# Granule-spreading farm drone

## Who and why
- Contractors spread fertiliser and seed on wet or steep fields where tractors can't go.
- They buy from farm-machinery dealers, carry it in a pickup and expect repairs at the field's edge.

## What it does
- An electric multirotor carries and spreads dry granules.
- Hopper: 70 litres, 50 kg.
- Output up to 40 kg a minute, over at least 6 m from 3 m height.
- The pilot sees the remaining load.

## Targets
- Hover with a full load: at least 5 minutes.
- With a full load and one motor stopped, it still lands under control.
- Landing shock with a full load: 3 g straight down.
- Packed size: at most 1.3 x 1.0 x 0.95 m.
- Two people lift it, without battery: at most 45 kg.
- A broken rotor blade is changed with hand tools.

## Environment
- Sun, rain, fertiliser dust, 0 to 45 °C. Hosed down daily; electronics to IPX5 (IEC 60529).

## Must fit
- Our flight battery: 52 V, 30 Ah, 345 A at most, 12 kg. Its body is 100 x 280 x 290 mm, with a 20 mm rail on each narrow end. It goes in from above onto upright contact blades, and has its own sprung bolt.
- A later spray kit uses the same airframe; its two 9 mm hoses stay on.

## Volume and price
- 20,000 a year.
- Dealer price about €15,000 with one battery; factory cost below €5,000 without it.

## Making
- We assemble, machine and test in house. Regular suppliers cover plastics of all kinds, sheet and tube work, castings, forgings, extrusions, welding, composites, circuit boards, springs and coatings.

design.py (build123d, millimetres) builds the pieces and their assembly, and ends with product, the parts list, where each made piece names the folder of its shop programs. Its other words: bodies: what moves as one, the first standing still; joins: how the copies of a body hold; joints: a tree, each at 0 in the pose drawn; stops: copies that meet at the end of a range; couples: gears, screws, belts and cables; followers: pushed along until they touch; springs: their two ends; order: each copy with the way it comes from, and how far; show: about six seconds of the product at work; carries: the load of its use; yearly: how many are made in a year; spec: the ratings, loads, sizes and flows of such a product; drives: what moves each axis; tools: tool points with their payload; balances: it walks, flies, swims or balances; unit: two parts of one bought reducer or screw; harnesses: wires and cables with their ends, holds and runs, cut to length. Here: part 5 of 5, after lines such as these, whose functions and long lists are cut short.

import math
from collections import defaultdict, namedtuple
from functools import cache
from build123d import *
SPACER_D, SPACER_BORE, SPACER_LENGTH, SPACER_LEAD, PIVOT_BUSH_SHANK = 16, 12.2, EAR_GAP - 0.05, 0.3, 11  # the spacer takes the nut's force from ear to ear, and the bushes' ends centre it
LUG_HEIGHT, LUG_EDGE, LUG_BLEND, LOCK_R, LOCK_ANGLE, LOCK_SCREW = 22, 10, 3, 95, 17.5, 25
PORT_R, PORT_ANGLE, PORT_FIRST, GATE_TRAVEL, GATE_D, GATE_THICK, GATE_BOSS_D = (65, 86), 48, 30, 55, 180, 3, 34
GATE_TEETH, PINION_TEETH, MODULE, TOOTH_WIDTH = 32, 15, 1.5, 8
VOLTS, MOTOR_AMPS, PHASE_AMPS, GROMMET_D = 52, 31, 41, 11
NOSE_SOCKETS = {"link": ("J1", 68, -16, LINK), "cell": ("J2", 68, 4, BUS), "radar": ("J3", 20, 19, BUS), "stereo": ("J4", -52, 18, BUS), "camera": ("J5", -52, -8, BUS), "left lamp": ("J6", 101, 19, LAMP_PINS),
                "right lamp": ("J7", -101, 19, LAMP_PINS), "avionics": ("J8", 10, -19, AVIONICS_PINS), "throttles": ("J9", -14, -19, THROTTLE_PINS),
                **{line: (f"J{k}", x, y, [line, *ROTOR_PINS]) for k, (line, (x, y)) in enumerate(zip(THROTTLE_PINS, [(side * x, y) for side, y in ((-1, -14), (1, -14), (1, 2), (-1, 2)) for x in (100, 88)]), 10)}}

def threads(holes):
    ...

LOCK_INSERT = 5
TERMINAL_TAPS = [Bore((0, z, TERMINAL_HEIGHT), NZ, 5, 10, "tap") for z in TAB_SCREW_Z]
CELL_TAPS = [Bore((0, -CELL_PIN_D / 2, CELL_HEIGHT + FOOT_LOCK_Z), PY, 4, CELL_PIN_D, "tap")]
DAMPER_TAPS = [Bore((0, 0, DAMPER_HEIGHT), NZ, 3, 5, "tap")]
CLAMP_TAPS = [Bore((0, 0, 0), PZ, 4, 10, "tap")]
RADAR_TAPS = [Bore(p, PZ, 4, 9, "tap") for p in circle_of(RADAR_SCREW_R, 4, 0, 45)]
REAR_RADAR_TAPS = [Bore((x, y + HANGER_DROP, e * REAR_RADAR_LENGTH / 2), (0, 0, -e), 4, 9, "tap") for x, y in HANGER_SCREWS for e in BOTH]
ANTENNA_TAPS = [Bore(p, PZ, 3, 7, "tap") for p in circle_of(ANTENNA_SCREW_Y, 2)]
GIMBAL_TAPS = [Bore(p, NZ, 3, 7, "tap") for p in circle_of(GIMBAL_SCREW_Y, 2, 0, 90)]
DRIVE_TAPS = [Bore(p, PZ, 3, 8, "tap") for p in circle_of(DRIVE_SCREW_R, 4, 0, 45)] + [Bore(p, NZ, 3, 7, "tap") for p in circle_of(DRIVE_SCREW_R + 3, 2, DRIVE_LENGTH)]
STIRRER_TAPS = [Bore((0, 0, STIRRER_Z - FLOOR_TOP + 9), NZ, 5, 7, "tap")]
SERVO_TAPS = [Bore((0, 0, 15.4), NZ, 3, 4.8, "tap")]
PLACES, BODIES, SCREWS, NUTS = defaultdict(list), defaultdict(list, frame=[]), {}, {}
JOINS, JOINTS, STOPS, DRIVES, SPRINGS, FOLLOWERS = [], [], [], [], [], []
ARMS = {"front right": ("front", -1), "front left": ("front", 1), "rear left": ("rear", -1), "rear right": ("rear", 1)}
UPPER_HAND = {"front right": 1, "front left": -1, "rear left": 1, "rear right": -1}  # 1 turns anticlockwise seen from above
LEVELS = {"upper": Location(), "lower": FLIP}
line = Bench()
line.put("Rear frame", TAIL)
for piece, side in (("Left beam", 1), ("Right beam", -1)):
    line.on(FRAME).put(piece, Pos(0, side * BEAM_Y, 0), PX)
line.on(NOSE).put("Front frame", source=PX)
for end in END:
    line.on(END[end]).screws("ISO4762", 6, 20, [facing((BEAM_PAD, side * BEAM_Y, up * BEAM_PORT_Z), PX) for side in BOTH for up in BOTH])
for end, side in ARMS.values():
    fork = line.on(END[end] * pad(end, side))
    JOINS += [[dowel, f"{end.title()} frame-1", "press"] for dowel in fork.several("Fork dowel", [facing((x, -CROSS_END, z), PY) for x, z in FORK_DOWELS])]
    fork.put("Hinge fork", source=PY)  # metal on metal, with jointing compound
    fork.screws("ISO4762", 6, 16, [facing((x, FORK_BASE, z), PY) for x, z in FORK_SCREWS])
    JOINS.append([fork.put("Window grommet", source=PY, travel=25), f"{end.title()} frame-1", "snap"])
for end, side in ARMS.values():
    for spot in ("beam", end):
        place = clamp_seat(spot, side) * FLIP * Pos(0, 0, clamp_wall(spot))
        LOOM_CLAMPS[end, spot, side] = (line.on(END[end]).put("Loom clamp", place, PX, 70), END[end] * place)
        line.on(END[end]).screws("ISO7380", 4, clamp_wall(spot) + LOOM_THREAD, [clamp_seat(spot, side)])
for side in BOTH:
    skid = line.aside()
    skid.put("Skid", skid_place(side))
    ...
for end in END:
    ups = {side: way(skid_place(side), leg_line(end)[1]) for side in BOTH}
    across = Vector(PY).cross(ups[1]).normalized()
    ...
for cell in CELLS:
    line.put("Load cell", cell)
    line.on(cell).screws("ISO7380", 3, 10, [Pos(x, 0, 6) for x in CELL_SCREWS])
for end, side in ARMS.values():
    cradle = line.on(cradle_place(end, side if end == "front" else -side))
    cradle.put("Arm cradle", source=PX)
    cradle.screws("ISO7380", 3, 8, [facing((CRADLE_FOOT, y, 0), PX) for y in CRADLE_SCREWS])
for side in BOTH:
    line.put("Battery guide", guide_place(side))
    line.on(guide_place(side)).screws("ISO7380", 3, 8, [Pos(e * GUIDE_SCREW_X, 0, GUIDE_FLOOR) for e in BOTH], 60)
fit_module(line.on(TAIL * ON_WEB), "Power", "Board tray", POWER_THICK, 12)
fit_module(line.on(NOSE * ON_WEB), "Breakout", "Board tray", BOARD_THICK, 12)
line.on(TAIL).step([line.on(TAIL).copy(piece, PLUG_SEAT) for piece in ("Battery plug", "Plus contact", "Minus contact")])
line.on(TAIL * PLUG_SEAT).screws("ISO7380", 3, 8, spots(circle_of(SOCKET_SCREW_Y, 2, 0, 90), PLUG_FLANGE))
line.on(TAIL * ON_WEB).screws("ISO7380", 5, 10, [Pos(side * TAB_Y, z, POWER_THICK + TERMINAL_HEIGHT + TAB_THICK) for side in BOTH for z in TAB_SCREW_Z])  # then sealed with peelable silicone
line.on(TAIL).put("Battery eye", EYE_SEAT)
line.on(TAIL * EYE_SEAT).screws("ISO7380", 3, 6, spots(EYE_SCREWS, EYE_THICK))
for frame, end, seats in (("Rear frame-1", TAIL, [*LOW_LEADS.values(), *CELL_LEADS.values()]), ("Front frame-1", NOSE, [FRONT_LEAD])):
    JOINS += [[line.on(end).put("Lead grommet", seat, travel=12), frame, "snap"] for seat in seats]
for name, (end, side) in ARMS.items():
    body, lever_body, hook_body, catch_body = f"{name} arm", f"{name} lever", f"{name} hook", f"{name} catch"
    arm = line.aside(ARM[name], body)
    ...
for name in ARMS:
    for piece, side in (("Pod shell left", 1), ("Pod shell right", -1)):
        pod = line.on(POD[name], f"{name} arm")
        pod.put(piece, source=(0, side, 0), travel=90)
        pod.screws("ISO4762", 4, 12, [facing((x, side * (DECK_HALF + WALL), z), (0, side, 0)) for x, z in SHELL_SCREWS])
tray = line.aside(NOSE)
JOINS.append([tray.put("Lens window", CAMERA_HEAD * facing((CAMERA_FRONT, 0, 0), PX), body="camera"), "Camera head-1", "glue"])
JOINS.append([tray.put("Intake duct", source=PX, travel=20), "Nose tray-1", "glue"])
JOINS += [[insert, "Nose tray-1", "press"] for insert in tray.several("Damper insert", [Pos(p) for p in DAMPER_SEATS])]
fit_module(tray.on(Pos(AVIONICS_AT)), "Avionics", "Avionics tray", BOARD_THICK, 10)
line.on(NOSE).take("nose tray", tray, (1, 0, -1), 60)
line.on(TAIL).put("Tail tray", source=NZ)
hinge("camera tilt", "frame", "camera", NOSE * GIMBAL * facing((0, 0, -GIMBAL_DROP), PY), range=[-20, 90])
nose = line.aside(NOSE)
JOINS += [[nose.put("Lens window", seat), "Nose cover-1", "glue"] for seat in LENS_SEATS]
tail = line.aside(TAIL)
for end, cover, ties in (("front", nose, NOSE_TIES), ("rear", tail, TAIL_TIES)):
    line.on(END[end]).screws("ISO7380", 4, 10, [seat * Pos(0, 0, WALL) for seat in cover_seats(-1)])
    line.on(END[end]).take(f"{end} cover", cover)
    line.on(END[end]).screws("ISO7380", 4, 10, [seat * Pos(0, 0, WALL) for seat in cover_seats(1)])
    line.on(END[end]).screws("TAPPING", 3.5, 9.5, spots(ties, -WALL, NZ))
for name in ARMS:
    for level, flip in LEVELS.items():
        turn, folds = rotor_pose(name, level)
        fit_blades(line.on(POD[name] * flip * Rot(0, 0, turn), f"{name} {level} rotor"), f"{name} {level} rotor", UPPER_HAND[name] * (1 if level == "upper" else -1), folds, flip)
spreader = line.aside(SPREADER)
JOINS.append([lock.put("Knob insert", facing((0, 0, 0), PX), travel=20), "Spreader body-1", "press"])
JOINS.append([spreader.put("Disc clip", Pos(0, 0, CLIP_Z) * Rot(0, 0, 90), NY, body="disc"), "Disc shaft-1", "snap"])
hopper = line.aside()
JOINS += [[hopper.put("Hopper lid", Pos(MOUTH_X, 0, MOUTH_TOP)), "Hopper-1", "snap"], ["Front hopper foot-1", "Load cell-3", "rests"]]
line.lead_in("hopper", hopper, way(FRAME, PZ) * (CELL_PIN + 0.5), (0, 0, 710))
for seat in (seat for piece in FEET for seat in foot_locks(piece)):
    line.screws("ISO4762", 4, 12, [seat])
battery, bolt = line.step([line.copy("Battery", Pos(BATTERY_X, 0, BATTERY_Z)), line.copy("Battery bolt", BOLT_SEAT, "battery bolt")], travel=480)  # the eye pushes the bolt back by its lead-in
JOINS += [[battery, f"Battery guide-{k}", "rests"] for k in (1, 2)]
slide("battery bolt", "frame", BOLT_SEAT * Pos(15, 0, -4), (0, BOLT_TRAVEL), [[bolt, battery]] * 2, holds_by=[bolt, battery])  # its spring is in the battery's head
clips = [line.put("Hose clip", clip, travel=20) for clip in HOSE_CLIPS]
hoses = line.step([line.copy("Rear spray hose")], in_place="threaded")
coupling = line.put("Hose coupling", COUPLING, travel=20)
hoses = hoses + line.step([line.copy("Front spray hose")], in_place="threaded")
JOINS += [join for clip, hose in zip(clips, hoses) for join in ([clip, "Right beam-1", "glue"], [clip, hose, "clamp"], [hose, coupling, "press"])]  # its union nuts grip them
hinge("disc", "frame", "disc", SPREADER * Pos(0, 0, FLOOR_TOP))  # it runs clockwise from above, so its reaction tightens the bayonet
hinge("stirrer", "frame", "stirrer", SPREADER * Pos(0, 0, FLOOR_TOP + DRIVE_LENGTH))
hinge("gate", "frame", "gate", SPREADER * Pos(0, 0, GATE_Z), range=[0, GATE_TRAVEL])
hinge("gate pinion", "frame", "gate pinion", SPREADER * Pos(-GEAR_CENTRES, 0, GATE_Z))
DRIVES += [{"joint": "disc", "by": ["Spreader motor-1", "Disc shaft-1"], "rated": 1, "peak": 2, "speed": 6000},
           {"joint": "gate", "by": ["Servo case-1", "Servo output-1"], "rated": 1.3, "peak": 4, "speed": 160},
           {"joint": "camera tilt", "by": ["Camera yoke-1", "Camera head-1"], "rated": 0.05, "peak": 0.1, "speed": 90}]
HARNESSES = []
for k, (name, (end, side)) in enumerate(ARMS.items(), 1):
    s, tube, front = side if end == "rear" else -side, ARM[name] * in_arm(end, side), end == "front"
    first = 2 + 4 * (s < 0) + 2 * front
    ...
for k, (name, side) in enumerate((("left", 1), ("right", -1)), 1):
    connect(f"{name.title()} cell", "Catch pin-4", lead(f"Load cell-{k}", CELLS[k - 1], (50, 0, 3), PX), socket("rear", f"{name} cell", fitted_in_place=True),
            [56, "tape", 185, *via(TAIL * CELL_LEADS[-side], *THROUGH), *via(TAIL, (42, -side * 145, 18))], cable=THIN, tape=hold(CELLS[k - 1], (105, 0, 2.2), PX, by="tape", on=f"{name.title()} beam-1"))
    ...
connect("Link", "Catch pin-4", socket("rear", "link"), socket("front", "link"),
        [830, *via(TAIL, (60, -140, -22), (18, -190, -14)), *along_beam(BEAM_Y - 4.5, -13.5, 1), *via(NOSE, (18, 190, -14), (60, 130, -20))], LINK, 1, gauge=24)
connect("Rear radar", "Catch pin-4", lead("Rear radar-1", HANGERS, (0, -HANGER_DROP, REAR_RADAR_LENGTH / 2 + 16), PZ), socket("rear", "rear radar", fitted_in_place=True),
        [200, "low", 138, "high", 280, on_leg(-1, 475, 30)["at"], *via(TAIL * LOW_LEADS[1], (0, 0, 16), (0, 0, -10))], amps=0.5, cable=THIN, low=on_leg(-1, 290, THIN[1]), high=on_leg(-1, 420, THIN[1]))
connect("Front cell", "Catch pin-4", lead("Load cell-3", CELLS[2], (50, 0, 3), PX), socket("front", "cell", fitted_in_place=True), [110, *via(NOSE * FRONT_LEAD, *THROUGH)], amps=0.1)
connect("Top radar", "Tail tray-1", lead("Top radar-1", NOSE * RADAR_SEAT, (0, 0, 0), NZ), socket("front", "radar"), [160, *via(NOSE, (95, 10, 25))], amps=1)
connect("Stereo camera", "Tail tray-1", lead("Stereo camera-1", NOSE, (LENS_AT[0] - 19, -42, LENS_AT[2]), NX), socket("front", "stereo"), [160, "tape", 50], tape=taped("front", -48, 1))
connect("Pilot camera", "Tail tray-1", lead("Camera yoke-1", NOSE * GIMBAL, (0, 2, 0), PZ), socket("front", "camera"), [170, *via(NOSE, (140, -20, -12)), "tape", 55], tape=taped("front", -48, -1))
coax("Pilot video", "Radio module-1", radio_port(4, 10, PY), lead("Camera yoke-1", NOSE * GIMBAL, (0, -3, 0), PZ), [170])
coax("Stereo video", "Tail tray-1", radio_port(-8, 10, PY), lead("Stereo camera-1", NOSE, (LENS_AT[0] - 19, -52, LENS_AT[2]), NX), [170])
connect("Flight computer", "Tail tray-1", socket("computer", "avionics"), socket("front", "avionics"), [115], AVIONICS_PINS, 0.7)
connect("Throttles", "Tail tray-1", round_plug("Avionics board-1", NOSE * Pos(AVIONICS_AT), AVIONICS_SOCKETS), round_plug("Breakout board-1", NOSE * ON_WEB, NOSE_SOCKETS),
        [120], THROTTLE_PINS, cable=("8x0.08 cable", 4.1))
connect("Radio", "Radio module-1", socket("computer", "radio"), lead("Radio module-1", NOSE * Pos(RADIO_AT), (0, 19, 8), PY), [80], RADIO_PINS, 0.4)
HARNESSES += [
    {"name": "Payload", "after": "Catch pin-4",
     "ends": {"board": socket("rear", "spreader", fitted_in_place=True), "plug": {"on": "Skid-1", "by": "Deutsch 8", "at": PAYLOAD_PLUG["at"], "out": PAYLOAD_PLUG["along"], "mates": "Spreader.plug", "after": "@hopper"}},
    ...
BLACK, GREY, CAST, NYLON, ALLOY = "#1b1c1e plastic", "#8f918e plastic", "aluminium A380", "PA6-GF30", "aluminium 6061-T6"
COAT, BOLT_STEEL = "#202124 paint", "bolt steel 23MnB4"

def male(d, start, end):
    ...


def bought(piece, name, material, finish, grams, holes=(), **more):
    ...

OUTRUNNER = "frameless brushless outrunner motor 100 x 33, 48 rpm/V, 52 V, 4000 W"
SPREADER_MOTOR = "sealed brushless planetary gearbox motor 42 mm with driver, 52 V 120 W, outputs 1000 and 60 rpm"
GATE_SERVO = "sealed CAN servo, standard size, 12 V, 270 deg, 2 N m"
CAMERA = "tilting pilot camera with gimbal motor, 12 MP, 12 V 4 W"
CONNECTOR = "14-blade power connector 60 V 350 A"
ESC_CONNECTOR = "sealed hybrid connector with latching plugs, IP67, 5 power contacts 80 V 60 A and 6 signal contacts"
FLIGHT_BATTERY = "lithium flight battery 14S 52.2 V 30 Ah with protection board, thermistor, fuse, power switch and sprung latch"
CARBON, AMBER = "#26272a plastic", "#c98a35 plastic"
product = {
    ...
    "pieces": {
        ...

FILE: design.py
        **{piece: entry for name, (end, _) in ARMS.items()
           for piece, entry in bought(f"{name.capitalize()} arm tube", f"roll-wrapped carbon tube 49.7 x 45.7 with an outer glass ply, cut and drilled, {name}", "carbon fibre", CARBON, {"front": 325, "rear": 350}[end]).items()},  # laid up to this drawing, no stock part
        **bought("Stator", OUTRUNNER, "copper", "copper", 720), **bought("Magnet ring", OUTRUNNER, "steel", COAT, 470),
        "Bearing outer ring": {"bought": "BEARING 6002"}, "Bearing inner ring": {"bought": "BEARING 6002"},  # sealed on both sides, C3
        **bought("Bearing spacer", "bearing spacer sleeve 15.1 x 19 x 26", "steel", "steel", 21), **bought("Hub washer", "large or penny washer ISO7093 M6, 18 x 1.6, zinc steel", "mild steel", "zinc steel", 2.8),
        **bought("Blade spring", "disc spring DIN 2093 C, 25 x 12.2 x 0.7, 600 N, stainless", "stainless spring steel 301", "stainless steel", 2.1),
        **bought("Blade bush", "hardened spacer sleeve 8.2 x 12, ground to 15.1", "steel", "steel", 7), **bought("Blade washer", "thrust washer 12.2 x 30 x 1, PTFE on bronze", "phosphor bronze", "brass", 4),
        **bought("Pivot bush", "wrapped flanged bush 10 x 12 x 12, flange 18 x 1, PTFE on bronze", "phosphor bronze", "brass", 4.8),
        **bought("Pivot spacer", f"spacer sleeve {SPACER_BORE} x {SPACER_D}, stainless A2, ground to {SPACER_LENGTH:.2f}", "stainless steel 304", "stainless steel", 27),
        **bought("Striker pin", "hardened dowel pin 6 m6 x 24, stainless C1, ISO 8734", "stainless steel 420", "stainless steel", 5.3),
        **bought("Latch springs", "stack of 8 disc springs DIN 2093 A, 12.5 x 6.2 x 0.7, 660 N, stainless, on a 0.3 shim; 8.3 long when free", "stainless spring steel 301", "stainless steel", 4.3),
        **bought("Lock sensor", "sealed reed sensor 4 x 16 with leads, normally open", "PBT-GF30", BLACK, 0.4), "Lock magnet": {"bought": "MAGNET 6x3"},
        **bought("Loom grommet", "rubber grommet for a 46 mm bore", "rubber EPDM", "black rubber", 10), **bought("Root grommet", "open rubber edge grommet for a 46 mm bore", "rubber EPDM", "black rubber", 7),
        **bought("Loom clamp", "screw-on twin cable clamp 14 and 9 mm on an M4 stand-off", NYLON, BLACK, 5, CLAMP_TAPS),
        **bought("Controller socket", ESC_CONNECTOR, "PBT-GF30", BLACK, 14), **bought("Supply plug", ESC_CONNECTOR, "PBT-GF30", BLACK, 8), **bought("Motor plug", ESC_CONNECTOR, "PBT-GF30", BLACK, 8),
        **bought("Power potting", "soft clear polyurethane potting resin, 165 ml", "resin", "clear", 165), **bought("Breakout potting", "soft clear polyurethane potting resin, 185 ml", "resin", "clear", 185),
        **bought("Avionics potting", "soft clear polyurethane potting resin, 80 ml", "resin", "clear", 80), **bought("Barometer vent", "self-adhesive vent membrane 12 mm on a polyester carrier", "PET", "white plastic", 0.05),
        **bought("Damper", "silicone vibration damper 10 x 10, M3 stud and M3 thread", "silicone", "grey rubber", 1.5, threads=threads(DAMPER_TAPS) + male(3, 0, -5)),
        "Damper insert": {"bought": "INSERT M3x5"}, "Knob insert": {"bought": f"INSERT M4x{LOCK_INSERT}"},
        **bought("Foot washer", "large or penny washer ISO7093 M4, 12 x 1, stainless A2", "stainless steel 304", "stainless steel", 0.8),
        **bought("Rear spray hose", "PU hose 9 x 6", "TPU", AMBER, 9, flexible=True), **bought("Front spray hose", "PU hose 9 x 6, short", "TPU", AMBER, 9, flexible=True),
        **bought("Hose clip", "self-adhesive hose clip 9 mm", "PA6", BLACK, 1), **bought("Hose coupling", "straight hose coupling with union nuts, 9 mm", "PP", BLACK, 25),
        **bought("Lead grommet", "rubber grommet for an 11 mm hole", "rubber EPDM", "black rubber", 0.4), **bought("Thermal pad", "silicone thermal pad 0.5 mm, 6 W/mK", "silicone", "grey rubber", 2),
        "Catch pin": {"bought": "ISO2338 4x28"}, "Fork dowel": {"bought": "ISO2338 8x16"}, "Washer M10": {"bought": "ISO7089 M10"},
        **bought("Battery", FLIGHT_BATTERY, "PC", BLACK, 11990), **bought("Battery bolt", FLIGHT_BATTERY, "aluminium", COAT, 10),
        **bought("Battery plug", CONNECTOR, "PBT-GF30", "#4a4430 plastic", 50), **bought("Plus contact", CONNECTOR, "copper", "brass", 60), **bought("Minus contact", CONNECTOR, "copper", "brass", 60),
        **bought("Battery terminal", "high-current board terminal, 2 x M5, 32 pins, 350 A", "brass", "zinc steel", 45, TERMINAL_TAPS),
        **bought("Load cell", "beam load cell 75 kg with load pin and CAN amplifier, 12 V", "aluminium", COAT, 20, CELL_TAPS),
        **bought("Top radar", "rotating phased-array radar, 12 V 12 W", "PC", "#77796f plastic", 560, RADAR_TAPS),
        **bought("Rear radar", "rear and downward radar, 12 V 6 W", "PC", "#4d4f50 plastic", 420, REAR_RADAR_TAPS),
        **bought("RTK antenna", "RTK GNSS antenna with receiver, 12 V 1 W", "ASA", GREY, 45, ANTENNA_TAPS),
        **bought("Twin lamp", "twin LED spotlight 12 V 6 W", "aluminium", "dark grey paint", 70), **bought("Stereo camera", "stereo vision module, 12 V 3 W", "aluminium", "black paint", 55),
        **bought("Lens window", "camera window in its bezel, 18 mm", "glass", "black plastic", 3), **bought("Radio module", "sealed 2.4 and 5.8 GHz link module with video encoder, 12 V 5 W", "aluminium", "aluminium", 60),
        **bought("Link aerial", "2.4 and 5.8 GHz rod aerial with M6 stud", "TPE", BLACK, 12, threads=male(6, 0, 11)),
        **bought("Camera yoke", CAMERA, "aluminium", "black paint", 80, GIMBAL_TAPS), **bought("Camera head", CAMERA, "aluminium", "black paint", 60),
        **bought("Spreader motor", SPREADER_MOTOR, "steel", "steel", 480, DRIVE_TAPS), **bought("Disc shaft", SPREADER_MOTOR, "stainless steel 304", "stainless steel", 60),
        **bought("Stirrer shaft", SPREADER_MOTOR, "stainless steel 304", "stainless steel", 60, STIRRER_TAPS),
        **bought("Servo case", GATE_SERVO, NYLON, BLACK, 59), **bought("Servo output", GATE_SERVO, "brass", "brass", 1.2, SERVO_TAPS),
        **bought("Lock knob", "knurled thumb screw DIN 464 M4 x 25, with collar", "stainless steel 304", "stainless steel", 10, threads=male(4, 0, -LOCK_SCREW)),
        **bought("Disc clip", "R-clip 2 mm, for 8 to 10 mm pin, DIN11024, stainless A2", "spring steel", "stainless steel", 2, flexible=True),
        **{piece: {"bought": f"{standard} {'' if standard == 'TAPPING' else 'M'}{d}x{length}", "finish": "stainless steel"} for piece, (standard, d, length) in SCREWS.items()},
        **{piece: {"bought": f"ISO10511 M{d}", "finish": "stainless steel"} for piece, d in NUTS.items()},
    },
    "bodies": BODIES,
    "joins": JOINS,
    "joints": JOINTS,
    "stops": STOPS,
    "springs": SPRINGS,
    "followers": FOLLOWERS,
    "couples": [{"follows": "gate pinion", "drive": "gate", "ratio": -GATE_TEETH / PINION_TEETH, "between": ["Gate pinion-1", "Hopper gate-1"]},
                {"follows": "stirrer", "drive": "disc", "ratio": 0.06, "between": ["Stirrer shaft-1", "Disc shaft-1"], "unit": True}],
    "drives": DRIVES,
    "tools": [{"on": "Hopper-1", "at": [40, 0, 450], "payload_kg": 50}],
    "balances": True,  # it flies
    "harnesses": HARNESSES,
    "order": line.steps,
    "show": [{"move": {**{f"{name} {level} rotor": UPPER_HAND[name] * 360 * turns for name in ARMS for level in LEVELS}, **work}, "seconds": 2, "steady": True}
             for turns, work in ((2, {"camera tilt": 60}), (5, {"gate": GATE_TRAVEL, "disc": -1080}), (8, {"gate": 0, "disc": -2160, "camera tilt": 0}))],
    "carries": [{"on": ["Hopper-1"], "newtons": 490}],
    "spec": {"grams": 51000, "volts": VOLTS},
}
